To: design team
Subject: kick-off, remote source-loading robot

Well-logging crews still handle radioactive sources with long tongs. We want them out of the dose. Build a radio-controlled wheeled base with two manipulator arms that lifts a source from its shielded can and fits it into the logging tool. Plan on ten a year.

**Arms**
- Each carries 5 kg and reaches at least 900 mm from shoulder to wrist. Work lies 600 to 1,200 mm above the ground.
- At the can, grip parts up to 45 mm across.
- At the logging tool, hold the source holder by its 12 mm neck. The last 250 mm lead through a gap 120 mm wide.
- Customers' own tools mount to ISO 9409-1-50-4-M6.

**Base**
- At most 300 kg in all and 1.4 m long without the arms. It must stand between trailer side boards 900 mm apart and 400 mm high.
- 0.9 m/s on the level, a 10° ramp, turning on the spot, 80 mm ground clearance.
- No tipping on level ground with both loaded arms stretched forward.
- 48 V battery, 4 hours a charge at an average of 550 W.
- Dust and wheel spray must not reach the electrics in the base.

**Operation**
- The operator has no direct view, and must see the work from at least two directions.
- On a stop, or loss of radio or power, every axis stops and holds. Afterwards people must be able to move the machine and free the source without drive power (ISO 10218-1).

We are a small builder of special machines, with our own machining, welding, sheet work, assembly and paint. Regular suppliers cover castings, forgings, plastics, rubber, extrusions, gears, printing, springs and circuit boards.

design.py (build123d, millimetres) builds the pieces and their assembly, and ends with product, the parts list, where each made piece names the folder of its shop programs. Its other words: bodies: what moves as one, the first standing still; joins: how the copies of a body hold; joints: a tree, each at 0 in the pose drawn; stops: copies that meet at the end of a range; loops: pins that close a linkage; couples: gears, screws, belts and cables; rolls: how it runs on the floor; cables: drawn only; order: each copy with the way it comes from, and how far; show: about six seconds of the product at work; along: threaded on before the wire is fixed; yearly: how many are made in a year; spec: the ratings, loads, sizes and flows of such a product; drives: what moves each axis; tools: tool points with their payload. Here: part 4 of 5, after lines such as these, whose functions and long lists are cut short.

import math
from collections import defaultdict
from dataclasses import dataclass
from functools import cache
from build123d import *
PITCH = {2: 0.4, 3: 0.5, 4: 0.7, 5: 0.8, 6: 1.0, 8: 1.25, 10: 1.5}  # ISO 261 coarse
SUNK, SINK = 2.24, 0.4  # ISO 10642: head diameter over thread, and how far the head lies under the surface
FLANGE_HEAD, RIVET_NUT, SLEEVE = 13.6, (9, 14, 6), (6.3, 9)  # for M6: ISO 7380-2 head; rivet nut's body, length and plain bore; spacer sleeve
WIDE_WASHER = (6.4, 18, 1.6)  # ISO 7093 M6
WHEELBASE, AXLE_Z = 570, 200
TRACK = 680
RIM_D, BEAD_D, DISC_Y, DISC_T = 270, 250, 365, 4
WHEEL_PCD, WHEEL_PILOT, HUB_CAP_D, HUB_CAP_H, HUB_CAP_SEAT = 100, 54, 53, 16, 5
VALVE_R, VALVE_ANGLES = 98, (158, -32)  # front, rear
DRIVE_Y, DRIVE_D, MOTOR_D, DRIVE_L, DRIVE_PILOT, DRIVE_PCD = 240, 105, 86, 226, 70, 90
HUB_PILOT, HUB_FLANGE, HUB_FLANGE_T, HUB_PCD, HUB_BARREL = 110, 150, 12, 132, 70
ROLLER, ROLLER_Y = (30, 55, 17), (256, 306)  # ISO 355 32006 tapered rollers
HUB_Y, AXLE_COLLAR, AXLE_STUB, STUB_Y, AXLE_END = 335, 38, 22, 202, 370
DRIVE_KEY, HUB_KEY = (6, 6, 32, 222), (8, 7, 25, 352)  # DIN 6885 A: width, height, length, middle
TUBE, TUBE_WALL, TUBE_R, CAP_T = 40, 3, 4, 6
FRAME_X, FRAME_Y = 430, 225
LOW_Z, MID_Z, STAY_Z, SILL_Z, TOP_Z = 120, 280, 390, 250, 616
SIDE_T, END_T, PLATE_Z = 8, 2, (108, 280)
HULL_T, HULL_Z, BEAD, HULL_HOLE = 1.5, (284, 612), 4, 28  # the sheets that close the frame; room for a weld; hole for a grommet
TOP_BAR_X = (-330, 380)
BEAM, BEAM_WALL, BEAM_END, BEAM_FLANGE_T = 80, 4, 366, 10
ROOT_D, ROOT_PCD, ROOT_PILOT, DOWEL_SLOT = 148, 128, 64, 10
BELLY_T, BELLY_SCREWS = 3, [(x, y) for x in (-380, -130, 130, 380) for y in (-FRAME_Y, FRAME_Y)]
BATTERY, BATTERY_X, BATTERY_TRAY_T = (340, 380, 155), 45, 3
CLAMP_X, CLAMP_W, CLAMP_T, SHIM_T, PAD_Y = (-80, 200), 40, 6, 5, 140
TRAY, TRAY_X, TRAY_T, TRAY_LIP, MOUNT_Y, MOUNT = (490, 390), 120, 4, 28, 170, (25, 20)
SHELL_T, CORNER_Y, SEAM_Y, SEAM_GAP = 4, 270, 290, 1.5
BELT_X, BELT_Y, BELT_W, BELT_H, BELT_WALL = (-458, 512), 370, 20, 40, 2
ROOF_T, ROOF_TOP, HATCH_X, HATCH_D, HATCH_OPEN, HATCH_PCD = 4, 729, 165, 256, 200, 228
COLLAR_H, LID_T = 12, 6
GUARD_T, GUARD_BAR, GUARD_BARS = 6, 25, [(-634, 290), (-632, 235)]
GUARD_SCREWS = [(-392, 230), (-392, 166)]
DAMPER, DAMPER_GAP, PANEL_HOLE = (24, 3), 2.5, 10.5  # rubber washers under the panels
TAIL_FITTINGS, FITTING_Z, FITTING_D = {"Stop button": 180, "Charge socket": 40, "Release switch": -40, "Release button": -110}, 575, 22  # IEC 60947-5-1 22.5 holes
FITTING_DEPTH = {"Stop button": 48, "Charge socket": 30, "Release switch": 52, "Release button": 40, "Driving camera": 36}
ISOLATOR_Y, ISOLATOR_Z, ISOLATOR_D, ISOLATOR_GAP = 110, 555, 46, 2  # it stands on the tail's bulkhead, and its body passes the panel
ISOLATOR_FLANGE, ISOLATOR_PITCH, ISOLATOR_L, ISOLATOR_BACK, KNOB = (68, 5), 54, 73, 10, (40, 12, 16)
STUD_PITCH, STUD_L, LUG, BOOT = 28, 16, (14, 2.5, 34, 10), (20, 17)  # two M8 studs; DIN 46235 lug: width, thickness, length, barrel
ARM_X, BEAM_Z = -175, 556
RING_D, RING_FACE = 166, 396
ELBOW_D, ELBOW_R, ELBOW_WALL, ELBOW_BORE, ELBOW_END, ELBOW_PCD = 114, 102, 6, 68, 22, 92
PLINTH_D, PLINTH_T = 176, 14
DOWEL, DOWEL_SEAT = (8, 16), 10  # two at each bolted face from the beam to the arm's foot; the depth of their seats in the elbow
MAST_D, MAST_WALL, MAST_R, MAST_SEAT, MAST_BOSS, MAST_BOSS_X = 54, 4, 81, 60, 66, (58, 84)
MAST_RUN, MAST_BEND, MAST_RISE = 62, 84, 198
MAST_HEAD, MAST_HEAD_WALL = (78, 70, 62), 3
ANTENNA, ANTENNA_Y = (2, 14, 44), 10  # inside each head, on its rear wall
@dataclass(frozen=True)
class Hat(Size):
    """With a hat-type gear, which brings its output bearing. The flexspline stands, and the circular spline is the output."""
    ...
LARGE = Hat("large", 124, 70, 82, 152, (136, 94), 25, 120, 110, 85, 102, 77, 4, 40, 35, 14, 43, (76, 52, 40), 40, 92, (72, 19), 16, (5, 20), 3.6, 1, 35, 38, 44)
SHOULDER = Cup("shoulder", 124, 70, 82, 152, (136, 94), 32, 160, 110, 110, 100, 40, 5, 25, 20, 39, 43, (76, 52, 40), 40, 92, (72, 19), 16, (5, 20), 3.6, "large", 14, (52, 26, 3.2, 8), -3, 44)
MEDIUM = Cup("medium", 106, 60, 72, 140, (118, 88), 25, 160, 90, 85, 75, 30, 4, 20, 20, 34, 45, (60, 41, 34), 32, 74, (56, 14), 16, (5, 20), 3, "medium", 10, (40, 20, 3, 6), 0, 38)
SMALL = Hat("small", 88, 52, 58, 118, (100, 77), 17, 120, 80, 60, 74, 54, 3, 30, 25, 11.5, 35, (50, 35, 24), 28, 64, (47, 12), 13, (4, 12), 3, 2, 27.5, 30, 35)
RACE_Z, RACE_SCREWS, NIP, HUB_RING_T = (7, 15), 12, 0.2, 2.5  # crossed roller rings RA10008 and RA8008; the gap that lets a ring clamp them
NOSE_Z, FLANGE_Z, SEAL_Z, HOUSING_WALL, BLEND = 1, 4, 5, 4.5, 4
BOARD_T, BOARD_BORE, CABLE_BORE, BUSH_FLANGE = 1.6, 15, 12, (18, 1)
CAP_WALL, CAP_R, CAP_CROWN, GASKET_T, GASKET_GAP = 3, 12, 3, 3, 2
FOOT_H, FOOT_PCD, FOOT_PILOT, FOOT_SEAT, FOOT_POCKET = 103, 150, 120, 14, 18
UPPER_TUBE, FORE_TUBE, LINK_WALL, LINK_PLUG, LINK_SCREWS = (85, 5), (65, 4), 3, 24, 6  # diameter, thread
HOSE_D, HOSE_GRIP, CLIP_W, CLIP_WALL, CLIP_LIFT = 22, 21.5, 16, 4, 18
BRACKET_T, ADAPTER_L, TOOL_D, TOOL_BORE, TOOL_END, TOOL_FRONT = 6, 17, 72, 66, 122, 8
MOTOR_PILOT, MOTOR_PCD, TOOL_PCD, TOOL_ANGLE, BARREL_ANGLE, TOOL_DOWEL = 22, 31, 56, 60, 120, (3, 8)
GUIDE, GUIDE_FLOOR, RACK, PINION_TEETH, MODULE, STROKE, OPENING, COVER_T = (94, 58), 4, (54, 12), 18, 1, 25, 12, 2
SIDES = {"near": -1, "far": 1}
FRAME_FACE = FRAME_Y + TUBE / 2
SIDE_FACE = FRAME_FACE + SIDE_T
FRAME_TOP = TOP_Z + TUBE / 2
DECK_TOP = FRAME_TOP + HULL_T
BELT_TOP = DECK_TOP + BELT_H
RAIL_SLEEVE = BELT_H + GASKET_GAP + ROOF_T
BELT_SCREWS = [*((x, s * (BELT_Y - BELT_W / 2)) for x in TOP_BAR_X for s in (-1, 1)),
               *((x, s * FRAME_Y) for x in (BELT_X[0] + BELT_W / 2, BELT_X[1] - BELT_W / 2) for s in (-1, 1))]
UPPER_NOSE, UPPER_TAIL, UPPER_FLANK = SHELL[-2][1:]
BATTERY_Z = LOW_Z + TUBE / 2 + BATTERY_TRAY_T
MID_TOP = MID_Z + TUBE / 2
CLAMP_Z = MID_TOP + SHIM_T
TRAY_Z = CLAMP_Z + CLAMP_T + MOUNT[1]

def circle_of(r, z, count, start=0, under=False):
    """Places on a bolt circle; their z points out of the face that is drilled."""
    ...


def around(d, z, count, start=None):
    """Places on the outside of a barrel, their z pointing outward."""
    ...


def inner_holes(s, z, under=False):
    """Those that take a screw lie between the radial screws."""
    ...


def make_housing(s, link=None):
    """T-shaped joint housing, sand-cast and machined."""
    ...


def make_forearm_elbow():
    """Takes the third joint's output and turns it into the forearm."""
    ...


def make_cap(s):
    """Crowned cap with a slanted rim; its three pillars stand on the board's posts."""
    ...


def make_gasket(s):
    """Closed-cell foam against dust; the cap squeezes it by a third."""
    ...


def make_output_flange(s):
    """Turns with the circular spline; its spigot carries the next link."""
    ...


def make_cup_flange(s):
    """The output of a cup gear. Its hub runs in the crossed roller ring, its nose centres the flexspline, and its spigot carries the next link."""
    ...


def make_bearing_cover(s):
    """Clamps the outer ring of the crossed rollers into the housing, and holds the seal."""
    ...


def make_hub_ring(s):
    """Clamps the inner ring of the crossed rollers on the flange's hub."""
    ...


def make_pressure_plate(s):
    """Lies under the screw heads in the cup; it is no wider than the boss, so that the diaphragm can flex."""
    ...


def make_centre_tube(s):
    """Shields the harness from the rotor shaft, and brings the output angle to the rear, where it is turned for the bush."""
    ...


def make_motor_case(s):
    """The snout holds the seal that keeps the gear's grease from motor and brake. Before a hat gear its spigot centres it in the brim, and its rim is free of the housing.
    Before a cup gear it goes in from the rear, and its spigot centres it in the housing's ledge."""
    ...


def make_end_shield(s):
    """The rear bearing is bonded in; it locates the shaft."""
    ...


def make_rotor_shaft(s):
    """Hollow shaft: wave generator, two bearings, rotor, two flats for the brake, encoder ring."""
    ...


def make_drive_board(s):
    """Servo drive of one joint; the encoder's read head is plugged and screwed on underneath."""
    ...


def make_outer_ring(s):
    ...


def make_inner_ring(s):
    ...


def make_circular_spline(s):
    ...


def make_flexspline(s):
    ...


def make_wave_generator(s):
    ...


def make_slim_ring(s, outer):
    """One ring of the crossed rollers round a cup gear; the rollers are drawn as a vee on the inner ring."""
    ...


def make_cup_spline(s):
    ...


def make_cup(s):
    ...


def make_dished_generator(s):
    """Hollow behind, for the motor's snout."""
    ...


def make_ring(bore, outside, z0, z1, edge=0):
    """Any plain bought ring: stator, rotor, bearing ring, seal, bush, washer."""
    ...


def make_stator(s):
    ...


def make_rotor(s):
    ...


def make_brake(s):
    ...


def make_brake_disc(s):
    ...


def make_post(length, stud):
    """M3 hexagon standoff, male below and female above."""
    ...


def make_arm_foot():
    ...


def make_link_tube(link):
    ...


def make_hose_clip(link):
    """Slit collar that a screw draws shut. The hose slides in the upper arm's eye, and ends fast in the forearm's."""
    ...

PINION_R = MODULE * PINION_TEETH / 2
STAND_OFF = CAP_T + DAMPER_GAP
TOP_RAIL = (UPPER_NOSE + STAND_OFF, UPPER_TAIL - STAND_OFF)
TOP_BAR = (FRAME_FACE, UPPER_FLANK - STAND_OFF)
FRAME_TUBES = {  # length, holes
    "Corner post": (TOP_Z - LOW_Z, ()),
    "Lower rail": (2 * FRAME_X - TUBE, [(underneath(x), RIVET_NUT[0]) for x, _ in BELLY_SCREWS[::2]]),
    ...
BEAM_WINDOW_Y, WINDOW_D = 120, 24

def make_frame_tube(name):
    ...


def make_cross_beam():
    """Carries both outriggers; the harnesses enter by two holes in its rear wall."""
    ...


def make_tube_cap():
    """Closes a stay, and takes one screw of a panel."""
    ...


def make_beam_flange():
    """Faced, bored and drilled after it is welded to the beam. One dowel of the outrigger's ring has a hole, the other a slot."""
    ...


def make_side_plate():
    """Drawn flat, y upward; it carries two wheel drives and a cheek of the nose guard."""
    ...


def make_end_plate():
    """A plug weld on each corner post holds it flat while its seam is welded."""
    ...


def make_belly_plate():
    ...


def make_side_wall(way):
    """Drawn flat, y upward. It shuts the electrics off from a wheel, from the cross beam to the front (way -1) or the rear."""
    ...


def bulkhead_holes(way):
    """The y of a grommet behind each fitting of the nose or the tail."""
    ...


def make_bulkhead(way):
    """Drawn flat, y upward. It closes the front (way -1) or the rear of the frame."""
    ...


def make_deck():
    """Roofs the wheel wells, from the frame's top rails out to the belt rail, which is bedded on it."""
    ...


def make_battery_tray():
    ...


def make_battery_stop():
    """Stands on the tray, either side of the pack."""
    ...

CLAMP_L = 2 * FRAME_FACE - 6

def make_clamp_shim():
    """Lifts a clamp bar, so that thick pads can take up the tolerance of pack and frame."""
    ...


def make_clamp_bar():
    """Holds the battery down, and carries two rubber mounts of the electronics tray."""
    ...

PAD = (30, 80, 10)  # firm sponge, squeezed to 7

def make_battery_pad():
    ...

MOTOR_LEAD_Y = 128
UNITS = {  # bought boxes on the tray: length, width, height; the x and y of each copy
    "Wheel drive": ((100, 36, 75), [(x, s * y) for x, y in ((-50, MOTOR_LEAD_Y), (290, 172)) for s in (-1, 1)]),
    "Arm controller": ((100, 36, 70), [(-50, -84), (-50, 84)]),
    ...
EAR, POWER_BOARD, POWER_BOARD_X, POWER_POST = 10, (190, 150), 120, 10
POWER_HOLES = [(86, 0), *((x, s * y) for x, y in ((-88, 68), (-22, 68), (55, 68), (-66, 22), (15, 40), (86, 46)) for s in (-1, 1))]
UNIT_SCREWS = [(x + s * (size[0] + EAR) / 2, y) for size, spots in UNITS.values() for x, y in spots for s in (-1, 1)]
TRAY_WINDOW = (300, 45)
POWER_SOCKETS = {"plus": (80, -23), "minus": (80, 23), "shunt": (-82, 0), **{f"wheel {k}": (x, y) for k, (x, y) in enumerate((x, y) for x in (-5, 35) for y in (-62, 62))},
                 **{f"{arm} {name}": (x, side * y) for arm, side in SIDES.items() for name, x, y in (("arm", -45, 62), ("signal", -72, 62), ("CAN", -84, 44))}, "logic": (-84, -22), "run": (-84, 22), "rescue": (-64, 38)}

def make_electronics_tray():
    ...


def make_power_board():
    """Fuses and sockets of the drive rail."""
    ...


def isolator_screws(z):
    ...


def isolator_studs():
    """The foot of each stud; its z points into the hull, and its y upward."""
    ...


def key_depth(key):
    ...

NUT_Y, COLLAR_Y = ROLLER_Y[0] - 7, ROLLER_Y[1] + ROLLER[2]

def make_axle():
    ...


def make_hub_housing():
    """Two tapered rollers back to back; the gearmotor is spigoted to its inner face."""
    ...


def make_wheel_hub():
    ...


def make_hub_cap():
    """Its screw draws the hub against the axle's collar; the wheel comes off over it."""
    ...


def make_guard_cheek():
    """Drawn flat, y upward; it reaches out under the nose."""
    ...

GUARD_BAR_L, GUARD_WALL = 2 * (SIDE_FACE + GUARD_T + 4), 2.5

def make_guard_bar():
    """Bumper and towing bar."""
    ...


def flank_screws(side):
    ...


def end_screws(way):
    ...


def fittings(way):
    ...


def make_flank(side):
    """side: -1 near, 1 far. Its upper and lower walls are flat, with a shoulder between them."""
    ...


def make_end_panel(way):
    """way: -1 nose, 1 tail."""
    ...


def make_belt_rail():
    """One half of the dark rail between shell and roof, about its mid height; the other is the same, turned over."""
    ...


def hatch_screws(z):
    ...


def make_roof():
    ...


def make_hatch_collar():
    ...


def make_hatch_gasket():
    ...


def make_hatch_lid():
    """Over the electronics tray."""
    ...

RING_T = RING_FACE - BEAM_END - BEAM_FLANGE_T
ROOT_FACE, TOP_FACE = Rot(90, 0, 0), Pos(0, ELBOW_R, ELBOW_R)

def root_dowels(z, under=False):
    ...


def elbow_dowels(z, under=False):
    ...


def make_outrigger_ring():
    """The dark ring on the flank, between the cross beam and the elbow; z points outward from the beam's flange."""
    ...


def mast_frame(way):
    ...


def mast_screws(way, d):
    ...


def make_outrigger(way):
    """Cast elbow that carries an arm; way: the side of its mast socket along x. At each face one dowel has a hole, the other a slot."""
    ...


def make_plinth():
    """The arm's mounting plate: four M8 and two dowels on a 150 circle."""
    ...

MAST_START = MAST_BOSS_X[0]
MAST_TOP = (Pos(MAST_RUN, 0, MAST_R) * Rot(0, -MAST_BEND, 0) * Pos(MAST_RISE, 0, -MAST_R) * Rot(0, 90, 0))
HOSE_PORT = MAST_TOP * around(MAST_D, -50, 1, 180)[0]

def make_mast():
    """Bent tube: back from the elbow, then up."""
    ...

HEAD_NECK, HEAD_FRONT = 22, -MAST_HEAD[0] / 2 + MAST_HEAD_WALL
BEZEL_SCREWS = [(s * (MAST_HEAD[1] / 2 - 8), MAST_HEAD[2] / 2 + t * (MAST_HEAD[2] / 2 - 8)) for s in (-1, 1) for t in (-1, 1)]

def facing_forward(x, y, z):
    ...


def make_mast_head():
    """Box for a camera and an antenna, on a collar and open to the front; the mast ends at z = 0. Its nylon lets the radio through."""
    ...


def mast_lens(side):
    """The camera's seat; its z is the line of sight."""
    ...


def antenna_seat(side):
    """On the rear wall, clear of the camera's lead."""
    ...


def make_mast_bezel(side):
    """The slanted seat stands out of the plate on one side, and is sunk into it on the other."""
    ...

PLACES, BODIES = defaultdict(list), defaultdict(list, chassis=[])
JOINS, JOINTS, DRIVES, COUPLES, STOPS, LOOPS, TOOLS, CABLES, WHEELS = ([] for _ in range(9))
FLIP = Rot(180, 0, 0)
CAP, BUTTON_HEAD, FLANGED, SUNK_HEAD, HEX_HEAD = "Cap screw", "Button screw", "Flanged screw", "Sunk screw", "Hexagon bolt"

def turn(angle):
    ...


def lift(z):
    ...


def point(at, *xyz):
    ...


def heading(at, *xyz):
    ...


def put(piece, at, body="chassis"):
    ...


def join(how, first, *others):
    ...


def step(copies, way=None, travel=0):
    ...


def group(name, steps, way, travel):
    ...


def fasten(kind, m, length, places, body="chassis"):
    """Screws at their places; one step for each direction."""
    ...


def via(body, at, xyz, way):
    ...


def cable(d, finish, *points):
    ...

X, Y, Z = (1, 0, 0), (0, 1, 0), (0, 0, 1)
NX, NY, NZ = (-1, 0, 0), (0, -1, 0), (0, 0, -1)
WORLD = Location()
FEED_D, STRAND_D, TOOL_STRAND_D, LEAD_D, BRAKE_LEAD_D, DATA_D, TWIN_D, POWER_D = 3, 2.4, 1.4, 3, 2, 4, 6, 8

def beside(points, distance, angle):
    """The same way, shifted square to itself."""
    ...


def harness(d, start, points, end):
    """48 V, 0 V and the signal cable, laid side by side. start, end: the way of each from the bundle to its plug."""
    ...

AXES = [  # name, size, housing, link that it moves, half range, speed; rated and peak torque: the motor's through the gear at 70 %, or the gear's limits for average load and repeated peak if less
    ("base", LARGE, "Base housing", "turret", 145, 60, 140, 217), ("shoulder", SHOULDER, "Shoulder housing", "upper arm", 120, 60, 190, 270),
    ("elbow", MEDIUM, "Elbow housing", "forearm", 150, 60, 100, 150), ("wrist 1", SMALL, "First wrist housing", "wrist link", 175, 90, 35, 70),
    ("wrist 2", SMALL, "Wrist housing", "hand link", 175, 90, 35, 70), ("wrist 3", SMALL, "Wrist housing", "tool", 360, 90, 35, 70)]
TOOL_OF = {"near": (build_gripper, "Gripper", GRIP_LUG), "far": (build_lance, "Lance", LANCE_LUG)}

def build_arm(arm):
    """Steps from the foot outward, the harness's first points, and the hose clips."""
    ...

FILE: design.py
def build_frame():
    """MIG-welded in a jig and powder coated; then it gets its rivet nuts, grommets and dampers."""
    along_y, upright, pairs = turn(90), Rot(0, -90, 0), [(x, y) for x in (-1, 1) for y in (-1, 1)]
    low = {y: put("Lower rail", Pos(0, y * FRAME_Y, LOW_Z)) for y in (-1, 1)}
    posts = {(x, y): join("weld", put("Corner post", Pos(x * FRAME_X, y * FRAME_Y, (LOW_Z + TOP_Z - TUBE) / 2) * upright), low[y]) for x, y in pairs}
    steps = [step(low.values()), *(step([posts[x, -1], posts[x, 1]], (x, 0, 0), 45) for x in (-1, 1))]
    steps.append(step([join("weld", put("Cross tube", Pos(x * FRAME_X, 0, z) * along_y), posts[x, -1], posts[x, 1]) for x in (-1, 1) for z in (LOW_Z, MID_Z)], X, 45))
    tray = join("weld", put("Battery tray", Pos(BATTERY_X, 0, LOW_Z + TUBE / 2)), *low.values())
    stops = [join("weld", put("Battery stop", Pos(BATTERY_X, 0, BATTERY_Z) * turn(angle) * Pos(0, -BATTERY[1] / 2 - 0.5, 0) * Rot(90, 0, 0)), tray) for angle in (0, 180)]
    steps += [step(tray, Z, 450), step(stops, Z, 30)]
    mid = {y: join("weld", put("Middle rail", Pos(0, y * FRAME_Y, MID_Z)), posts[-1, y], posts[1, y]) for y in (-1, 1)}
    props = [join("weld", put("Beam post", Pos(ARM_X, y * FRAME_Y, MID_TOP + FRAME_TUBES["Beam post"][0] / 2) * upright), mid[y]) for y in (-1, 1)]
    beam = join("weld", put("Cross beam", Pos(ARM_X, 0, BEAM_Z) * along_y), *props)
    flanges = [step(join("weld", put("Beam flange", Pos(ARM_X, y * BEAM_END, BEAM_Z) * Rot(-90 * y, 0, 0)), beam), (0, y, 0), 20) for y in (-1, 1)]
    top = {y: join("weld", put("Top rail", Pos(sum(TOP_RAIL) / 2, y * FRAME_Y, TOP_Z)), posts[-1, y], posts[1, y], beam) for y in (-1, 1)}
    steps += [step(mid.values(), Z, 340), step(props, Z, 50), *group("cross beam", [step(beam), *flanges], Z, 90), step(top.values(), Z, 45)]
    steps.append(step([join("weld", put("Cross tube", Pos(x * FRAME_X, 0, TOP_Z) * along_y), *top.values()) for x in (-1, 1)], Z, 45))
    ends, top_bars = {}, {}
    for y in (-1, 1):
        way, out = (0, y, 0), turn(90 * y)
        plate = join("weld", put("Side plate", Pos(0, y * (FRAME_FACE + SIDE_T / 2) + SIDE_T / 2, 0) * Rot(90, 0, 0)), low[y], mid[y], posts[-1, y], posts[1, y])
        bars = [join("weld", put("Top bar", Pos(x, y * sum(TOP_BAR) / 2, TOP_Z) * out), top[y]) for x in TOP_BAR_X]
        top_bars |= {(x, y > 0): bar for x, bar in zip(TOP_BAR_X, bars)}
        bars.append(join("weld", put("Sill bar", Pos(0, y * (SIDE_FACE + FRAME_TUBES["Sill bar"][0] / 2), SILL_Z) * out), plate))
        steps += [step(plate, way, 20), step(bars, way, 20)]
        ends[way] = zip(flank_screws(y), bars)
    for x, name in ((-1, "Nose stay"), (1, "Tail stay")):
        face = FRAME_X + TUBE / 2
        stays = [join("weld", put(name, Pos(x * (face + FRAME_TUBES[name][0] / 2), y * FRAME_Y, STAY_Z)), posts[x, y]) for y in (-1, 1)]
        wall = join("weld", put("End plate", Pos(x * (face + END_T / 2) - END_T / 2, 0, sum(PLATE_Z) / 2) * turn(90) * Rot(90, 0, 0)), posts[x, -1], posts[x, 1])
        steps.append(step([*stays, wall], (x, 0, 0), 20))
        ends[x, 0, 0] = zip(end_screws(x), [*top.values(), *stays])
    caps = {way: [(at, join("weld", put("Tube cap", at * lift(-SHELL_T - STAND_OFF)), tube)) for at, tube in pairs] for way, pairs in ends.items()}
    steps += [step([cap for _, cap in seats], way, 10) for way, seats in caps.items()]
    rivet_nuts = lambda seats, way: step([join("crimp", put("Rivet nut", at), tube) for at, tube in seats], way, RIVET_NUT[1] + 2)
    steps += [rivet_nuts([(Pos(x, y, LOW_Z - TUBE / 2) * FLIP, low[y // FRAME_Y]) for x, y in BELLY_SCREWS], NZ),
              rivet_nuts([(Pos(x, y * FRAME_Y, MID_TOP), mid[y]) for x in CLAMP_X for y in (-1, 1)], Z),
              rivet_nuts([(Pos(x, y, FRAME_TOP), top_bars.get((x, y > 0)) or top[y // FRAME_Y]) for x, y in BELT_SCREWS], Z),
              step([join("snap", put("Grommet", Pos(ARM_X + BEAM / 2, y * BEAM_WINDOW_Y, BEAM_Z) * Rot(0, 90, 0)), beam) for y in (-1, 1)], X, 10)]
    return steps + [step([join("glue", put("Panel damper", at * lift(-SHELL_T - DAMPER_GAP)), cap) for at, cap in seats], way, 10) for way, seats in caps.items()]


ISOLATOR = Pos(FRAME_X + TUBE / 2 + HULL_T, ISOLATOR_Y, ISOLATOR_Z) * turn(90) * Rot(90, 0, 0)


def build_hull():
    """Sheets bonded to the frame with polyurethane sealant, which also fills their notches and seams. With belly, deck and roof they close the electrics in."""
    # The sealant, and the membranes of the grommets, are not drawn
    post = lambda x, y: f"Corner post-{1 + 2 * (x > 0) + (y > 0)}"
    steps = []
    for x, name, end in ((-1, "Front wall", "Nose bulkhead"), (1, "Rear wall", "Tail bulkhead")):
        for k, y in enumerate((-1, 1), 1):
            wall = join("glue", put(name, Pos(0, y * (FRAME_FACE + HULL_T / 2) + HULL_T / 2, 0) * Rot(90, 0, 0)), post(x, y), f"Middle rail-{k}", f"Beam post-{k}", f"Top rail-{k}")
            steps.append({"put": [wall], "turn": {"at": [0, y * (FRAME_FACE + HULL_T), HULL_Z[0]], "axis": [-y, 0, 0], "angle": 20}, "path": [[90 * x, 0, 0], [0, 200 * y, 0]]})
        at = Pos(x * (FRAME_X + TUBE / 2 + HULL_T / 2) - HULL_T / 2, 0, 0) * turn(90) * Rot(90, 0, 0)
        wall = join("glue", put(end, at), post(x, -1), post(x, 1))
        grommets = [join("snap", put("Hull grommet", at * Pos(y, FITTING_Z, HULL_T)), wall) for y in bulkhead_holes(x)]
        fitted = [step(wall), step(grommets, X, 10)]
        if x > 0:
            fitted += [step(put("Isolator", ISOLATOR), X, 35), *fasten(BUTTON_HEAD, 5, 16, [ISOLATOR * p for p in isolator_screws(ISOLATOR_FLANGE[1])]),
                       step([put("Nut M5", ISOLATOR * p * FLIP) for p in isolator_screws(-HULL_T)], NX, 12)]
        steps += group(end.lower(), fitted, (x, 0, 0), 140)
    return steps

def build_wheel(name, x, side, angle):
    """The steps of one drive, and those of its wheel."""
    at = Pos(x, 0, AXLE_Z) * Rot(-90 * side, 0, 0)
    spin, out, back = at * turn(angle), heading(at), heading(at, *NZ)
    housing, axle = put("Hub housing", at), put("Axle", spin, name)
    inner, outer = ([join("press", put("Roller cup", at * where), housing), put("Roller cone", spin * where, name)] for where in (lift(ROLLER_Y[0] + ROLLER[2]) * FLIP, lift(ROLLER_Y[1])))
    keys = [join("press", put(piece, spin * Pos(d / 2 - key_depth(key), 0, key[3]) * Rot(0, 90, 0), name), axle) for piece, d, key in (("Drive key", AXLE_STUB, DRIVE_KEY), ("Hub key", ROLLER[0], HUB_KEY))]
    motor = [put("Wheel gearmotor", at), put("Wheel gearmotor output", spin, name)]
    drive = [step(housing), step(outer, out, 32), step(join("press", put("Hub seal", at * lift(HUB_Y - 9)), housing), out, 12), step(axle, out, 132), step(inner, back, 70), step(put("Lock nut", spin * lift(NUT_Y), name), back, 55),
             step(keys, heading(spin, *X), 8), step(motor, back, 42), *fasten(CAP, 6, 30, [at * p for p in circle_of(DRIVE_PCD / 2, SIDE_FACE + HUB_FLANGE_T - 8, 4, 45)])]
    cap = spin * lift(AXLE_END + 1)
    wheel = [put("Rim", spin, name), put("Tyre", spin, name), put("Valve", spin * Pos(VALVE_R, 0, DISC_Y + 6), name)]
    JOINTS.append({"name": name, "type": "hinge", "on": "chassis", "moves": name, "at": point(at, 0, 0, TRACK / 2), "axis": [0, -1, 0]})
    DRIVES.append({"joint": name, "by": motor, "rated": 80, "peak": 160, "speed": 288, "brake": True})
    WHEELS.append([name, wheel[1]])
    return ([*group(f"{name} drive", drive, out, 245), *fasten(CAP, 8, 20, [at * p for p in circle_of(HUB_PCD / 2, SIDE_FACE + HUB_FLANGE_T, 6)]),
             step(put("Wheel hub", spin, name), out, 40), step(put("Hub cap", cap, name), out, 8), *fasten(CAP, 10, 20, [cap * lift(HUB_CAP_SEAT)], name)],
            [step(wheel, out, 130), *fasten(HEX_HEAD, 10, 16, [spin * p for p in circle_of(WHEEL_PCD / 2, DISC_Y + DISC_T, 4, 45)], name)])


def build_electrics():
    deck, board_z = TRAY_Z + TRAY_T, TRAY_Z + TRAY_T + POWER_POST
    mounts = [Pos(x, s * MOUNT_Y, 0) for x in CLAMP_X for s in (-1, 1)]
    holes = [Pos(POWER_BOARD_X + x, y, 0) for x, y in POWER_HOLES]
    past_rail = lambda piece, z: [{"put": [put(piece, Pos(x, s * FRAME_Y, z)) for x in CLAMP_X], "path": [[0, 0, 30], [0, -60 * s, 0], [0, 0, 330]]} for s in (-1, 1)]
    clamps = past_rail("Clamp shim", MID_TOP)
    for k, x in enumerate(CLAMP_X, 1):  # each bar is tilted in through the roof, as tray and pack go in
        bar = put("Clamp bar", Pos(x, 0, CLAMP_Z))
        pads = [join("glue", put("Battery pad", Pos(x, s * PAD_Y, CLAMP_Z - PAD[2])), bar) for s in (-1, 1)]
        clamps += [{"group": f"clamp {k}", "steps": [step(bar), step(pads, NZ, 15)]},
                   {"put": [f"@clamp {k}"], "turn": {"at": [x, -CLAMP_L / 2, CLAMP_Z + CLAMP_T], "axis": [1, 0, 0], "angle": 45}, "path": [[0, 70, 10], [0, 0, 350]]}]
    plate = put("Electronics tray", Pos(TRAY_X, 0, TRAY_Z))
    tray = [step(plate), step(join("snap", put("Grommet", Pos(*TRAY_WINDOW, deck)), plate), Z, 10), step([put("Board post", at * lift(deck)) for at in holes], Z, 10), step(put("Power board", Pos(POWER_BOARD_X, 0, board_z)), Z, 10),
            *fasten(BUTTON_HEAD, 3, 6, [at * lift(board_z + BOARD_T) for at in holes]),
            step([put(name, Pos(x, y, deck)) for name, (_, spots) in UNITS.items() for x, y in spots], Z, 100), *fasten(BUTTON_HEAD, 4, 8, [Pos(x, y, deck + 3) for x, y in UNIT_SCREWS])]
    studs = [ISOLATOR * p for p in isolator_studs()]
    lugs = [{"put": copies, "path": [[-50, 0, 0], [0, 0, 150]]} for copies in (
        [put("Cable lug", p) for p in studs], [put("Nut M8", p * lift(LUG[1])) for p in studs], [join("press", put("Stud boot", p * lift(LUG[1])), "Isolator-1") for p in studs])]
    return [step(put("Belly plate", lift(LOW_Z - TUBE / 2 - BELLY_T)), NZ, 10), *fasten(BUTTON_HEAD, 6, 16, [Pos(x, y, LOW_Z - TUBE / 2 - BELLY_T) * FLIP for x, y in BELLY_SCREWS]),
            step(put("Battery", Pos(BATTERY_X, 0, BATTERY_Z)), Z, 500),
            *clamps, *past_rail(f"{CAP} M6x25", CLAMP_Z + CLAMP_T),
            step([put("Rubber mount", at * lift(CLAMP_Z + CLAMP_T)) for at in mounts], Z, 340), *group("tray", tray, Z, 320), *fasten(BUTTON_HEAD, 6, 10, [at * lift(deck) for at in mounts]), *lugs]


def fit(piece, at, wall):
    """A panel fitting and its nut."""
    return [step(put(piece, at), heading(at), 65), step(put("Panel nut", at * lift(-wall) * FLIP), heading(at, *NZ), 60)]


def panel_screws(places):
    """Each screw bears on a sleeve, so that the panel floats on its damper."""
    return [step([put("Panel sleeve", at * lift(-SHELL_T - DAMPER_GAP)) for at in places], heading(places[0]), 10), *fasten(FLANGED, 6, 16, places)]


def build_end(way):
    name = "Tail" if way > 0 else "Nose"
    steps = [step(put(f"{name} panel", WORLD)), *(s for piece, at in fittings(way).items() for s in fit(piece, at, SHELL_T))]
    return [*group(name.lower(), steps, (way, 0, 0), 150), *panel_screws(end_screws(way))]


def build_guard():
    cheeks = [put("Guard cheek", Pos(0, s * (SIDE_FACE + GUARD_T / 2) + GUARD_T / 2, 0) * Rot(90, 0, 0)) for s in (-1, 1)]
    bars = [join("weld", put("Guard bar", Pos(x, 0, z) * Rot(90, 0, 0)), *cheeks) for x, z in GUARD_BARS]
    plugs = [step([join("glue", put("Tube plug", Pos(x, s * GUARD_BAR_L / 2, z) * Rot(-90 * s, 0, 0)), bar) for (x, z), bar in zip(GUARD_BARS, bars)], (0, s, 0), 15) for s in (-1, 1)]
    return [*group("guard", [step(cheeks[0]), step(bars, Y, 15), step(cheeks[1], Y, 15), *plugs], NX, 210),
            *fasten(CAP, 8, 16, [Pos(x, s * (SIDE_FACE + GUARD_T), z) * Rot(-90 * s, 0, 0) for s in (-1, 1) for x, z in GUARD_SCREWS])]


def build_outrigger(arm):
    """Its steps, its own place, its mast's, and the seat of its camera."""
    side = SIDES[arm]
    at, out = Pos(ARM_X, side * RING_FACE, BEAM_Z) * turn(90 - 90 * side), (0, side, 0)
    ring, plate = at * Pos(0, -RING_T, 0) * Rot(-90, 0, 0), at * TOP_FACE
    mast = Pos(point(at * mast_frame(side), 0, 0, MAST_START))
    head, plinth, disc = mast * MAST_TOP, put("Plinth", plate), put("Outrigger ring", ring)
    dowels = lambda copy, places: step([join("press", put("Foot dowel", p * lift(-DOWEL[1] / 2)), copy) for p in places], heading(places[0]), 12)
    lens, bezel = head * mast_lens(side), "Far mast bezel" if side > 0 else "Mast bezel"
    pinned_ring = [step(disc), dowels(disc, [ring * p for p in root_dowels(0, under=True)]), dowels(disc, [ring * p for p in elbow_dowels(RING_T)])]
    pinned_plinth = [step(plinth), dowels(plinth, [plate * p for p in elbow_dowels(0, under=True)]), dowels(plinth, [plate * p for p in circle_of(FOOT_PCD / 2, PLINTH_T, 2)])]
    steps = [step(put(f"{arm.capitalize()} outrigger", at)), *group(f"{arm} ring", pinned_ring, (0, -side, 0), 12), *fasten(CAP, 8, 25, [ring * p for p in circle_of(ELBOW_PCD / 2, 9, 6, under=True)]),
             *group(f"{arm} plinth", pinned_plinth, Z, 12), *fasten(CAP, 8, 25, [plate * p for p in circle_of(ELBOW_PCD / 2, PLINTH_T - 5, 6)]),
             step(put("Mast", mast), X, 30), *fasten(BUTTON_HEAD, 4, 10, [at * p for p in mast_screws(side, MAST_BOSS)]),
             step(box := put("Mast head", head), heading(head), 26), *fasten(BUTTON_HEAD, 4, 8, [head * p for p in around(MAST_D + 7, -12, 2)]),
             step(join("glue", put("Antenna", head * antenna_seat(side)), box), heading(head, *NX), MAST_HEAD[0]),
             *group(f"{arm} mast camera", [step(put(bezel, head)), *fit("Driving camera", lens, MAST_HEAD_WALL)], heading(lens), 50),
             step([put("Bezel screw", head * facing_forward(HEAD_FRONT - MAST_HEAD_WALL, y, z)) for y, z in BEZEL_SCREWS], heading(head, *NX), 12)]
    screws = [ring * p for p in circle_of(ROOT_PCD / 2, -BEAM_FLANGE_T, 8, 22.5, under=True)]
    round_beam = [{"put": [put(f"{CAP} M8x20", p) for p in screws if (p.position.X - ARM_X) * x > 0], "path": [[0, -25 * side, 0], [45 * x, 0, 0], [0, 0, 250]]} for x in (-1, 1)]
    return [*group(f"{arm} outrigger", steps, out, 40), *round_beam], at, mast, lens


def build_roof():
    """The deck's rim and the rail's two seams are filled with sealant, and the hatch collar is bedded in it. The roof's screws bear on sleeves that pass through it, so it floats."""
    at = lift(GASKET_GAP)
    top = at * Pos(HATCH_X, 0, ROOF_TOP + ROOF_T)
    roof = [step(put("Roof", at)), step(collar := put("Hatch collar", top), Z, 10), *fasten(BUTTON_HEAD, 5, 12, [at * p * FLIP for p in hatch_screws(ROOF_TOP)]),
            step(join("glue", put("Hatch gasket", top * lift(COLLAR_H)), collar), Z, 10),
            step(put("Hatch lid", top * lift(COLLAR_H)), Z, 10), *fasten(SUNK_HEAD, 5, 16, [top * p for p in circle_of(HATCH_PCD / 2, COLLAR_H + LID_T - SINK, 4)])]
    deck = join("glue", put("Deck", lift(FRAME_TOP)), "Top rail-1", "Top rail-2")
    rails = [join("glue", put("Belt rail", lift(DECK_TOP + BELT_H / 2) * half), deck) for half in (WORLD, FLIP)]
    sleeves, tops = [put("Rail sleeve", Pos(x, y, DECK_TOP)) for x, y in BELT_SCREWS], [Pos(x, y, DECK_TOP + RAIL_SLEEVE) for x, y in BELT_SCREWS]
    return [step(deck, Z, 10), step(rails, Z, 45), step(sleeves, Z, 50), step(join("glue", put("Roof seal", lift(BELT_TOP)), *rails), Z, 10),
            *group("roof", roof, Z, 80), step([put("Roof washer", p) for p in tops], Z, 10), *fasten(FLANGED, 6, 70, [p * lift(WIDE_WASHER[2]) for p in tops])]


def build_robot():
    order = build_frame() + build_hull()
    wheels = [build_wheel(f"{arm} {end} wheel", x, side, angle) for arm, side in SIDES.items() for end, x, angle in zip(("front", "rear"), (-WHEELBASE / 2, WHEELBASE / 2), VALVE_ANGLES)]
    order += [s for drive, _ in wheels for s in drive] + build_electrics() + build_end(-1) + build_end(1) + build_guard()
    outriggers, arms = {}, {}
    for arm, side in SIDES.items():
        steps, *outriggers[arm] = build_outrigger(arm)
        order += [*steps, {"put": [put(f"{arm.capitalize()} flank", WORLD)], "path": [[0, 40 * side, 0], [0, 0, -165], [0, 280 * side, 0]]}, *panel_screws(flank_screws(side))]
    order += [s for _, wheel in wheels for s in wheel] + build_roof()
    for arm in SIDES:
        steps, *arms[arm] = build_arm(arm)
        order += steps
    wire_tray()
    wire_release()
    for arm in SIDES:
        wire_arm(arm, *outriggers[arm], *arms[arm])
    return order


# ================================================================ Wiring of the base
# Rails
#   48 V live: LiFePO4 pack 50 Ah (54.8 V full) -> 125 A main fuse -> isolator -> drive fuse and fuse block, in 16 mm2 silicone cable with M8 lugs on the isolator. The charge socket goes to the pack's own fused port.
#   48 V drives: 100 A drive fuse -> two contactors in series -> power board -> 25 A for each wheel drive (XT60) and each arm (Mini-Fit Sr.), 5 A for the shunt regulator.
#     At rated torque and full speed a wheel takes 11 A from it, and an arm 20 A (32 A with all six joints at their peak): 84 A in all. An overload blows the drive fuse and leaves radio and cameras on.
#   48 V logic, 2 A from the fuse block: microcontroller, encoder and CAN of the twelve drive boards.
#   48 V run, 2 A from the fuse block through the safety relay: the twelve joint brakes (1.5 A) and the gate drivers.
#     Logic and run each pass a 0.47 ohm wirewound resistor on the power board, which damps the harness when they are switched on.
#   24 V, 8 A (7.5 A fuse): computer, arm controllers, network switch, safety relay, contactor coils and the wheel drives' logic. The converters' 0 V returns to the power board.
#   24 V run, 2 A through the safety relay: brake supply and both safe-torque-off inputs of each wheel drive.
#   12 V, 5 A (3 A fuse): radio and dose rate meter. A coaxial lead runs from the radio to an antenna in each mast head, so that no arm shadows both.
#   Rescue, 24 V 3 A and 48 V 0.5 A: from a battery of its own, which the 24 V rail keeps charged, to the release switch. It needs neither the pack nor any fuse or controller.
#   PoE 48 V, 17 W: the five cameras, from the network switch. A tool camera's lead runs through mast and hose, then inside the wrist as two loose pairs of fine strands, with a 1.25 mm in-line plug under each cap.
#     Its M8 plugs pass the holes in forearm and tool barrel, whose grommets are slit. The lance camera feeds the work lamp with 12 V.
# Loads
#   Wheel motor (13 A rated, 26 A peak), its brake and its encoder: one hybrid cable from its own servo drive (15 A, 30 A peak).
#   Joint motor (in a phase 10, 5 or 2 A rms rated; 20, 11 or 6 A peak, of the 27, 16 or 8 A that its board reads): 0.8 or 0.5 mm2 and an MR30 plug (15 A) to that joint's drive board. Brake: its lead, to a plug under the board. Encoder: its head plugs into the board.
#   Drive boards: 2.5 mm2 to an XT60 (30 A) on the base joint; from there a 15 A fuse on that board, 1.3 mm2 and XT30 (15 A, 30 A peak) from board to board, which carry 15 A rated and 25 A peak.
#     A four-core signal cable beside them brings CAN, 48 V logic and 48 V run. The XT30, the signal plug and the bare Mini-Fit contacts pass the centre tubes.
#   Gripper motor, lance actuator and tool camera: through the slip ring in the last joint, so that its turns twist nothing and need no count; the tool's driver terminates the bus.
#   Leads are tied into looms, and each ends in a keyed plug; ties, and plugs other than the drive boards', aren't drawn
# Stop
#   Stop button (two channels) and the radio's stop contact open the safety relay. It drops both contactors and both run rails: all sixteen brakes close and no bridge can switch,
#   whatever the firmware does or the motors feed back. The contactors' mirror contacts lie in its reset circuit, so a welded one prevents a restart. It tells the computer; the cameras stay on.
#   Each drive board except the last joint's cuts its own motor and brake current when its output encoder passes the joint's range, whatever the arm controller asks.
# Release, for moving it without drive power (ISO 10218-1)
#   The key switch on the tail has three positions. Out of the middle one it opens both stop channels, so that nothing can drive.
#   Wheels: while the release button beside it is held, rescue 24 V reaches the brake-release input of each wheel drive, and the robot can be pushed or towed.
#   Arms: rescue 48 V feeds the run rail through a diode on the power board. A button on each drive board, under the cap, then lifts that joint's brake while it is held, whatever the firmware does.
#     It also takes the motor's bridge from the firmware and switches on the three lower transistors, which short the windings and slow the arm's fall.
#   Tools: a 4 mm hexagon key, through the plugged hole in the barrel, winds gripper or lance open.
DECK = TRAY_Z + TRAY_T
TAKEN = defaultdict(set)


def route(d, corners):
    """Straight runs between corners on the chassis, with bends of a little over three diameters."""
    points = [Vector(c) for c in corners]
    ways = [(b - a).normalized() for a, b in zip(points, points[1:])]
    stops = [(points[0], ways[0])]
    for p, a, b in zip(points[1:], ways, ways[1:]):
        run = 3.2 * d * math.tan(math.radians(a.get_angle(b)) / 2)
        stops += [(p - a * run, a), (p + b * run, b)]
    stops.append((points[-1], ways[-1]))
    return [via("chassis", WORLD, tuple(p), tuple(way)) for k, (p, way) in enumerate(stops) if not k or (p - stops[k - 1][0]).length > 1]


def terminal(name, copy=0, first=0):
    """The next free keyed socket or stud on top of a unit, or a socket of the power board."""
    if name in POWER_SOCKETS:
        return POWER_BOARD_X + POWER_SOCKETS[name][0], POWER_SOCKETS[name][1], DECK + POWER_POST + BOARD_T
    (length, width, height), spots = UNITS[name]
    rows, k = 2 if width > 40 else 1, min(set(range(first, 14)) - TAKEN[name, copy])
    TAKEN[name, copy].add(k)
    return spots[copy][0] - length / 2 + 10 + (11 + rows) * (k // rows), spots[copy][1] + (rows - 1) * (24 * (k % 2) - 12), DECK + height


def above(spot, z):
    return *spot[:2], z


def hop(d, finish, start, end, z):
    cable(d, finish, *route(d, [start, above(start, z), above(end, z), end]))


def behind(piece, dy=0, dz=0):
    """Where a lead leaves the back of a fitting in the tail."""
    return UPPER_TAIL - FITTING_DEPTH[piece], TAIL_FITTINGS[piece] + dy, FITTING_Z + dz


def to_tail(d, finish, start, back):
    cable(d, finish, *route(d, [start, above(start, back[2]), (400, *back[1:]), back]))


def wire_release():
    key = [behind("Release switch", dy, dz) for dz in (3, -3) for dy in (3, -3)]
    for start, back in zip(("Rescue battery", "Safety relay", "rescue"), key):
        to_tail(DATA_D, "violet rubber", terminal(start), back)
    button = behind("Release button", 0, -3)
    cable(DATA_D, "violet rubber", *route(DATA_D, [key[3], (430, *key[3][1:]), (430, *button[1:]), button]))
    inputs = [terminal("Wheel drive", k) for k in (2, 3, 1, 0)]
    to_tail(DATA_D, "violet rubber", inputs[0], behind("Release button", 0, 3))
    for start, end in zip(inputs, inputs[1:]):
        hop(DATA_D, "violet rubber", start, end, 510)


def wire_tray():
    (x, y), pack, high = TRAY_WINDOW, BATTERY_X + BATTERY[0] / 2, 450
    fuse_in, fuse_out = terminal("Main fuse"), terminal("Main fuse", first=4)
    for finish, dy, z, end in (("red rubber", 4.5, high, fuse_in), ("black rubber", -4.5, high - 40, terminal("minus"))):
        cable(POWER_D, finish, *route(POWER_D, [(pack, y + dy, 268), (x, y + dy, 268), (x, y + dy, z), above(end, z), end]))
    socket_back = behind("Charge socket")
    cable(TWIN_D, "orange rubber", *route(TWIN_D, [(pack, socket_back[1] + 40, 268), (385, socket_back[1] + 40, 268), (385, *socket_back[1:]), socket_back]))
    live = terminal("Drive fuse", first=4)
    for end, stud, z in zip((live, fuse_out), isolator_studs(), (high + 8, high + 20)):
        lug = point(ISOLATOR * stud, 0, -LUG[2], LUG[3] / 2)
        cable(POWER_D, "red rubber", *route(POWER_D, [end, above(end, z), above(lug, z), lug]))
    for start, end, z in ((("Drive fuse",), ("Contactor", 0), high - 10), (("Contactor", 0, 6), ("Contactor", 1, 6), high - 28), (("Contactor", 1, 3), ("plus",), high - 28)):
        hop(POWER_D, "red rubber", terminal(*start), terminal(*end), z)
    to_tail(TWIN_D, "yellow rubber", terminal("Safety relay"), behind("Stop button"))
    wheels, arms = [("Wheel drive", k) for k in range(4)], [("Arm controller", k) for k in range(2)]
    looms = [  # diameter, finish, height over the floor, and the ends of each cable
        (TWIN_D, "orange rubber", 432, [*(((f"wheel {k}",), unit) for k, unit in enumerate(wheels)), (("shunt",), ("Shunt regulator",))]),
        (TWIN_D, "red rubber", 444, [(("Drive fuse", 0, 3), ("Fuse block", 0, 4))]),
        (DATA_D, "black rubber", 456, [(("minus",), ("Converter 24 V",)), (("minus",), ("Converter 12 V",))]),
        (DATA_D, "red rubber", 462, [(("Fuse block",), unit) for unit in (("Converter 24 V",), ("Converter 12 V",), ("logic",), ("Safety relay",))]),
        (DATA_D, "blue rubber", 470, [(("Converter 24 V",), unit) for unit in (("Computer",), arms[0], ("Network switch",), ("Safety relay",), ("Rescue battery",), wheels[0], wheels[2])]),
        (DATA_D, "blue rubber", 478, [(arms[0], arms[1]), (wheels[0], wheels[1]), (wheels[2], wheels[3]), (("Converter 12 V",), ("Radio",)), (("Converter 12 V",), ("Dose rate meter",))]),
        (DATA_D, "yellow rubber", 486, [(("Safety relay",), unit) for unit in (("Radio",), ("Computer",), ("run",), *wheels, ("Contactor", 0, 4), ("Contactor", 1, 5))]),
        (DATA_D, "green rubber", 494, [(("Computer",), wheels[0]), (wheels[0], wheels[2]), (wheels[2], wheels[3]), (wheels[3], wheels[1]), (arms[0], ("near CAN",)), (arms[1], ("far CAN",))]),
        (DATA_D, "grey rubber", 502, [(("Computer",), unit) for unit in (*arms, ("Network switch",), ("Dose rate meter",))] + [(("Radio",), ("Network switch",))])]
    for d, finish, z, leads in looms:
        for start, end in leads:
            hop(d, finish, terminal(*start), terminal(*end), z)
    for k, (x, side) in enumerate(UNITS["Wheel drive"][1]):
        start, axle, y = terminal("Wheel drive", k), math.copysign(WHEELBASE / 2, x), math.copysign(MOTOR_LEAD_Y, side)
        down = [(axle, y, 440), (axle, y, AXLE_Z + MOTOR_D / 2)] if x < 0 else [(385, y, 440), (385, y, AXLE_Z), (axle + MOTOR_D / 2, y, AXLE_Z)]
        cable(POWER_D, "orange rubber", *route(POWER_D, [start, above(start, 440), *down]))
    nose, port = (UPPER_NOSE + FITTING_DEPTH["Driving camera"], 0, FITTING_Z), terminal("Network switch")
    cable(DATA_D, "grey rubber", *route(DATA_D, [nose, (-380, 0, FITTING_Z), (-380, 0, 508), above(port, 508), port]))


def on_bend(at, angle, way):
    """A point of an outrigger's centre line; way: 1 toward the arm, -1 toward the beam."""
    return via("chassis", at * Pos(0, 0, ELBOW_R) * Rot(angle, 0, 0), (0, 0, -ELBOW_R), (0, way, 0))


def through_beam(d, side, start, dz, aside=0):
    """From the tray into the cross beam's window, and along the beam to the outrigger."""
    x, y, z = ARM_X + aside, side * (BEAM_WINDOW_Y + aside), BEAM_Z + dz
    return route(d, [start, above(start, z), (ARM_X + 90, y, z), (x, y, z), (x, side * RING_FACE, z)])


HOSES = {  # link, place and heading of the camera hose before and between its two clips; the loop at the mast is its slack
    "near": ([("chassis", (-75, -425, 775), (-0.4, 0.5, -0.8)), ("chassis", (-160, -393, 705), NX), ("turret", (-245, -402, 790), (-0.4, -0.2, 0.9)), ("upper arm", (-305, -450, 885), (-0.7, -0.4, 0.6))],
             [("upper arm", (-466, -497, 1170), (0, 0.1, 1)), ("upper arm", (-484, -420, 1250), (-0.2, 1, 0)), ("forearm", (-508, -340, 1170), (-0.2, 0, -1))]),
    "far": ([("chassis", (-65, 530, 765), (-0.1, 0.5, -0.9)), ("chassis", (-70, 610, 695), Y), ("turret", (-75, 680, 780), Z), ("turret", (-130, 640, 925), (-0.8, -0.4, 0.4)), ("upper arm", (-280, 603, 965), (-0.85, 0, 0.5))],
            [("upper arm", (-570, 560, 1176), (-1, -0.3, 0)), ("forearm", (-686, 505, 1115), (-0.75, -0.25, -0.6))])}


def wire_arm(arm, at, mast, lens, into_base, eyes):
    side, head = SIDES[arm], mast * MAST_TOP
    feed, (points, plugs) = terminal(f"{arm} arm"), into_base
    sockets = [[via("chassis", Pos(spot), (dx, 0, 0), NZ)] for spot, dx in ((feed, 5), (feed, -5), (terminal(f"{arm} signal"), 0))]
    harness(FEED_D, sockets, [*through_beam(2 * FEED_D, side, above(feed, 420), 0), on_bend(at, 45, 1), on_bend(at, 90, 1), *points], plugs)
    up_mast = [on_bend(at, 30, 1), via("chassis", mast, (25 - MAST_START, 0, 0), X), via("chassis", mast, (MAST_RUN, 0, 0), X), via("chassis", head, (0, 0, -MAST_RISE), Z), via("chassis", head, (0, 0, -80), Z)]
    to_head = [via("chassis", head, (10, 0, -5), Z), via("chassis", head, (22, side * 14, 30), (0, side * 0.6, 1)), via("chassis", head, (5, side * 25, 48), NX),
               via("chassis", lens, (0, 0, -SHELL_T - FITTING_DEPTH["Driving camera"]), Z)]
    port = via("chassis", mast * HOSE_PORT, (0, 0, -MAST_WALL), Z)
    for dz, end in ((7, to_head), (-7, [port])):
        cable(DATA_D, "grey rubber", *through_beam(DATA_D, side, terminal("Network switch"), dz), *beside(up_mast, 5, 90 + 90 * dz / 7), *end)
    to_antenna = [via("chassis", head, (12, -side * ANTENNA_Y, 0), Z), via("chassis", head * antenna_seat(side), (-ANTENNA[0], 0, -8), X)]
    cable(LEAD_D, "black rubber", *through_beam(LEAD_D, side, terminal("Radio"), 0, 6), *beside(up_mast, 5, 90), *to_antenna)
    before, between = ([via(link if link == "chassis" else f"{arm} {link}", WORLD, p, way) for link, p, way in part] for part in HOSES[arm])
    cable(HOSE_D, "white plastic", port, *before, *eyes[0], *between, *eyes[1])


def made(folder, material, finish, **more):
    return {"folder": folder, "material": material, "finish": finish, **more}


def bought(name, finish, material, grams, threads=()):
    return {"bought": name, "finish": finish, "material": material, "grams": grams, **({"threads": list(threads)} if threads else {})}


def threads(places, m, depth, male=False, pitch=None):
    """Threads that run down from their places."""
    return [{"male": male, "d": m, "pitch": pitch or PITCH[m], "from": point(at), "to": point(at, 0, 0, -depth)} for at in places]


def post_threads(length, stud):
    return threads([lift(length)], 3, 7) + threads([WORLD], 3, stud, male=True)


ALLOY, SHEET, CAST, STEEL, STAINLESS = "aluminium 6061-T6", "aluminium 5052-H32", "aluminium A356", "mild steel S235", "stainless steel 304"
WHITE, BLUE, BLACK = "white paint", "#26245e paint", "black paint"
FITTING_THREAD = threads([WORLD], FITTING_D, SHELL_T + 12, male=True, pitch=1.5)
MOTOR_THREADS = threads(circle_of(MOTOR_PCD / 2, TOOL_END - TOOL_FRONT, 4), 3, 8)
WHEEL_NAME, DRIVE_NAME = "wheel: 10 inch pressed rim with 400 mm tubeless tyre and valve", "brushless servo motor 48 V 500 W 3000 rpm with 60:1 planetary gearhead, hollow output, encoder and 24 V power-off brake"
GRIP_NAME = "servo gearmotor 48 V 20 W 3 N m with CAN driver, power-off brake and hand override"
LANCE_NAME = "self-locking linear actuator 48 V 20 W 850 N with CAN driver, position sensor, force limit and hand override"
ENCODER_NAME = "dual inductive absolute encoder 5 V, SPI: read head with 3 mm DF12 plug, 19 bit output ring and 17 bit motor ring on set-screw hubs"
SLIP_RING_NAME = "capsule slip ring 12 x 20, eight ways of 2 A for 48 V, CAN and 100 Mbit PoE, with plugged leads and a 2 A in-line fuse"


GEAR_PARTS = {"output bearing outer": "steel", "output bearing inner": "steel", "circular spline": "blackened steel", "flexspline": "steel", "wave generator": "steel"}


def gear_parts(s, grams):
    """The gear and output bearing of one size of joint; grams: in the order of GEAR_PARTS."""
    gear, parts = f"strain wave reducer size {s.series}, {s.ratio}:1, ", {}
    for (part, finish), g in zip(GEAR_PARTS.items(), grams):
        if isinstance(s, Hat):
            name, holes = gear + "hat type, with crossed roller output bearing", threads(inner_holes(s, s.spline_z, under=True), s.gear_screw, 3 * s.gear_screw + 1) * part.endswith("inner")
        else:
            name, holes = f"crossed roller ring {s.race[0]} x {s.race[1]} x {RACE_Z[1] - RACE_Z[0]}" if "bearing" in part else gear + "cup type, hollow wave generator", ()
        parts[f"{s.name.capitalize()} {part}"] = bought(name, finish, "steel", g, holes)
    return parts


def motor_parts(s, watts, brake_torque, grams):
    """What else is bought for it. grams: stator, rotor, brake, its disc."""
    motor, brake = f"frameless torque motor {s.stator[0]} x {s.stator[2]}, 48 V {watts} W", f"power-off disc brake 48 V 6 W, {brake_torque} N m"
    parts, size = [("stator", motor, "copper"), ("rotor", motor, "blackened steel"), ("brake", brake, "zinc steel"), ("brake disc", brake, "blackened steel")], s.name.capitalize()
    return {**{f"{size} {part}": bought(name, finish, "steel", g) for (part, name, finish), g in zip(parts, grams)},
            f"{size} seal": bought(f"rotary lip seal {s.collar} x {s.gear + 2} x 3", "dark grey rubber", "rubber NBR", 4),
            f"{size} post": bought(f"hexagon standoff M3 x {s.post:g}, male-female", "zinc steel", "steel", 4, post_threads(s.post, 8))}


def copies(name, piece):
    return [at * piece for at in PLACES[name]]


def posed(arm, *angles):
    return {f"{arm} {axis[0]}": angle for axis, angle in zip(AXES, angles)}


GRIP_OPEN = math.floor(math.degrees((STROKE - OPENING) / PINION_R))
ORDER = build_robot()

if __name__ == "__main__":
    assembly = Compound(children=[
        *copies("Corner post", make_frame_tube("Corner post")),  # Corner post
        *copies("Lower rail", make_frame_tube("Lower rail")),  # Lower rail
        *copies("Middle rail", make_frame_tube("Middle rail")),  # Middle rail
        *copies("Top rail", make_frame_tube("Top rail")),  # Top rail
        *copies("Cross tube", make_frame_tube("Cross tube")),  # Cross tube
        *copies("Beam post", make_frame_tube("Beam post")),  # Beam post
        *copies("Top bar", make_frame_tube("Top bar")),  # Top bar
        *copies("Sill bar", make_frame_tube("Sill bar")),  # Sill bar
        *copies("Nose stay", make_frame_tube("Nose stay")),  # Nose stay
        *copies("Tail stay", make_frame_tube("Tail stay")),  # Tail stay
        *copies("Cross beam", make_cross_beam()),  # Cross beam
        *copies("Tube cap", make_tube_cap()),  # Tube cap
        *copies("Beam flange", make_beam_flange()),  # Beam flange
        *copies("Side plate", make_side_plate()),  # Side plate
        *copies("End plate", make_end_plate()),  # End plate
        *copies("Battery tray", make_battery_tray()),  # Battery tray
        *copies("Battery stop", make_battery_stop()),  # Battery stop
        *copies("Clamp shim", make_clamp_shim()),  # Clamp shim
        *copies("Clamp bar", make_clamp_bar()),  # Clamp bar
        *copies("Guard cheek", make_guard_cheek()),  # Guard cheek
        *copies("Guard bar", make_guard_bar()),  # Guard bar
        *copies("Belly plate", make_belly_plate()),  # Belly plate
        *copies("Front wall", make_side_wall(-1)),  # Front wall
        *copies("Rear wall", make_side_wall(1)),  # Rear wall
        *copies("Nose bulkhead", make_bulkhead(-1)),  # Nose bulkhead
        *copies("Tail bulkhead", make_bulkhead(1)),  # Tail bulkhead
        *copies("Deck", make_deck()),  # Deck
        *copies("Electronics tray", make_electronics_tray()),  # Electronics tray
        *copies("Battery pad", make_battery_pad()),  # Battery pad
        *copies("Power board", make_power_board()),  # Power board
        *copies("Hub housing", make_hub_housing()),  # Hub housing
        *copies("Axle", make_axle()),  # Axle
        *copies("Wheel hub", make_wheel_hub()),  # Wheel hub
        *copies("Hub cap", make_hub_cap()),  # Hub cap
        *copies("Near flank", make_flank(-1)),  # Near flank
        *copies("Far flank", make_flank(1)),  # Far flank
        *copies("Nose panel", make_end_panel(-1)),  # Nose panel
        *copies("Tail panel", make_end_panel(1)),  # Tail panel
        *copies("Roof", make_roof()),  # Roof
        *copies("Belt rail", make_belt_rail()),  # Belt rail
        *copies("Hatch collar", make_hatch_collar()),  # Hatch collar
        *copies("Hatch lid", make_hatch_lid()),  # Hatch lid
        *copies("Hatch gasket", make_hatch_gasket()),  # Hatch gasket
        *copies("Outrigger ring", make_outrigger_ring()),  # Outrigger ring
        *copies("Near outrigger", make_outrigger(-1)),  # Near outrigger
        *copies("Far outrigger", make_outrigger(1)),  # Far outrigger
        *copies("Plinth", make_plinth()),  # Plinth
        *copies("Mast", make_mast()),  # Mast
        *copies("Mast head", make_mast_head()),  # Mast head
        *copies("Mast bezel", make_mast_bezel(-1)),  # Mast bezel
        *copies("Far mast bezel", make_mast_bezel(1)),  # Far mast bezel
        *copies("Arm foot", make_arm_foot()),  # Arm foot
        *copies("Base housing", make_housing(LARGE)),  # Base housing

        *copies("Shoulder housing", make_housing(SHOULDER, UPPER_TUBE)),  # Shoulder housing
        *copies("Elbow housing", make_housing(MEDIUM, UPPER_TUBE)),  # Elbow housing
        *copies("First wrist housing", make_housing(SMALL, FORE_TUBE)),  # First wrist housing
        *copies("Wrist housing", make_housing(SMALL)),  # Wrist housing
        *copies("Forearm elbow", make_forearm_elbow()),  # Forearm elbow
        *copies("Upper tube", make_link_tube(UPPER_TUBE)),  # Upper tube
        *copies("Upper tube clip", make_hose_clip(UPPER_TUBE)),  # Upper tube clip
        *copies("Forearm tube", make_link_tube(FORE_TUBE)),  # Forearm tube
        *copies("Forearm tube clip", make_hose_clip(FORE_TUBE)),  # Forearm tube clip
        *copies("Large cap", make_cap(LARGE)),  # Large cap
        *copies("Large gasket", make_gasket(LARGE)),  # Large gasket
        *copies("Large output flange", make_output_flange(LARGE)),  # Large output flange
        *copies("Large centre tube", make_centre_tube(LARGE)),  # Large centre tube
        *copies("Large motor case", make_motor_case(LARGE)),  # Large motor case
        *copies("Large end shield", make_end_shield(LARGE)),  # Large end shield
        *copies("Large rotor shaft", make_rotor_shaft(LARGE)),  # Large rotor shaft
        *copies("Large drive board", make_drive_board(LARGE)),  # Large drive board
        *copies("Large output bearing outer", make_outer_ring(LARGE)),  # Large output bearing outer
        *copies("Large output bearing inner", make_inner_ring(LARGE)),  # Large output bearing inner
        *copies("Large circular spline", make_circular_spline(LARGE)),  # Large circular spline
        *copies("Large flexspline", make_flexspline(LARGE)),  # Large flexspline
        *copies("Large wave generator", make_wave_generator(LARGE)),  # Large wave generator
        *copies("Large stator", make_stator(LARGE)),  # Large stator
        *copies("Large rotor", make_rotor(LARGE)),  # Large rotor
        *copies("Large brake", make_brake(LARGE)),  # Large brake
        *copies("Large brake disc", make_brake_disc(LARGE)),  # Large brake disc
        *copies("Large seal", make_ring(LARGE.collar - 0.2, LARGE.gear + 2.2, SEAL_Z - 3, SEAL_Z)),  # Large seal
        *copies("Large post", make_post(LARGE.post, 8)),  # Large post
        *copies("Shoulder output flange", make_cup_flange(SHOULDER)),  # Shoulder output flange
        *copies("Shoulder motor case", make_motor_case(SHOULDER)),  # Shoulder motor case
        *copies("Shoulder rotor shaft", make_rotor_shaft(SHOULDER)),  # Shoulder rotor shaft
        *copies("Shoulder bearing cover", make_bearing_cover(SHOULDER)),  # Shoulder bearing cover
        *copies("Shoulder hub ring", make_hub_ring(SHOULDER)),  # Shoulder hub ring
        *copies("Shoulder pressure plate", make_pressure_plate(SHOULDER)),  # Shoulder pressure plate
        *copies("Shoulder output bearing outer", make_slim_ring(SHOULDER, True)),  # Shoulder output bearing outer
        *copies("Shoulder output bearing inner", make_slim_ring(SHOULDER, False)),  # Shoulder output bearing inner
        *copies("Shoulder circular spline", make_cup_spline(SHOULDER)),  # Shoulder circular spline
        *copies("Shoulder flexspline", make_cup(SHOULDER)),  # Shoulder flexspline
        *copies("Shoulder wave generator", make_dished_generator(SHOULDER)),  # Shoulder wave generator
        *copies("Medium cap", make_cap(MEDIUM)),  # Medium cap
        *copies("Medium gasket", make_gasket(MEDIUM)),  # Medium gasket
        *copies("Medium output flange", make_cup_flange(MEDIUM)),  # Medium output flange
        *copies("Medium centre tube", make_centre_tube(MEDIUM)),  # Medium centre tube
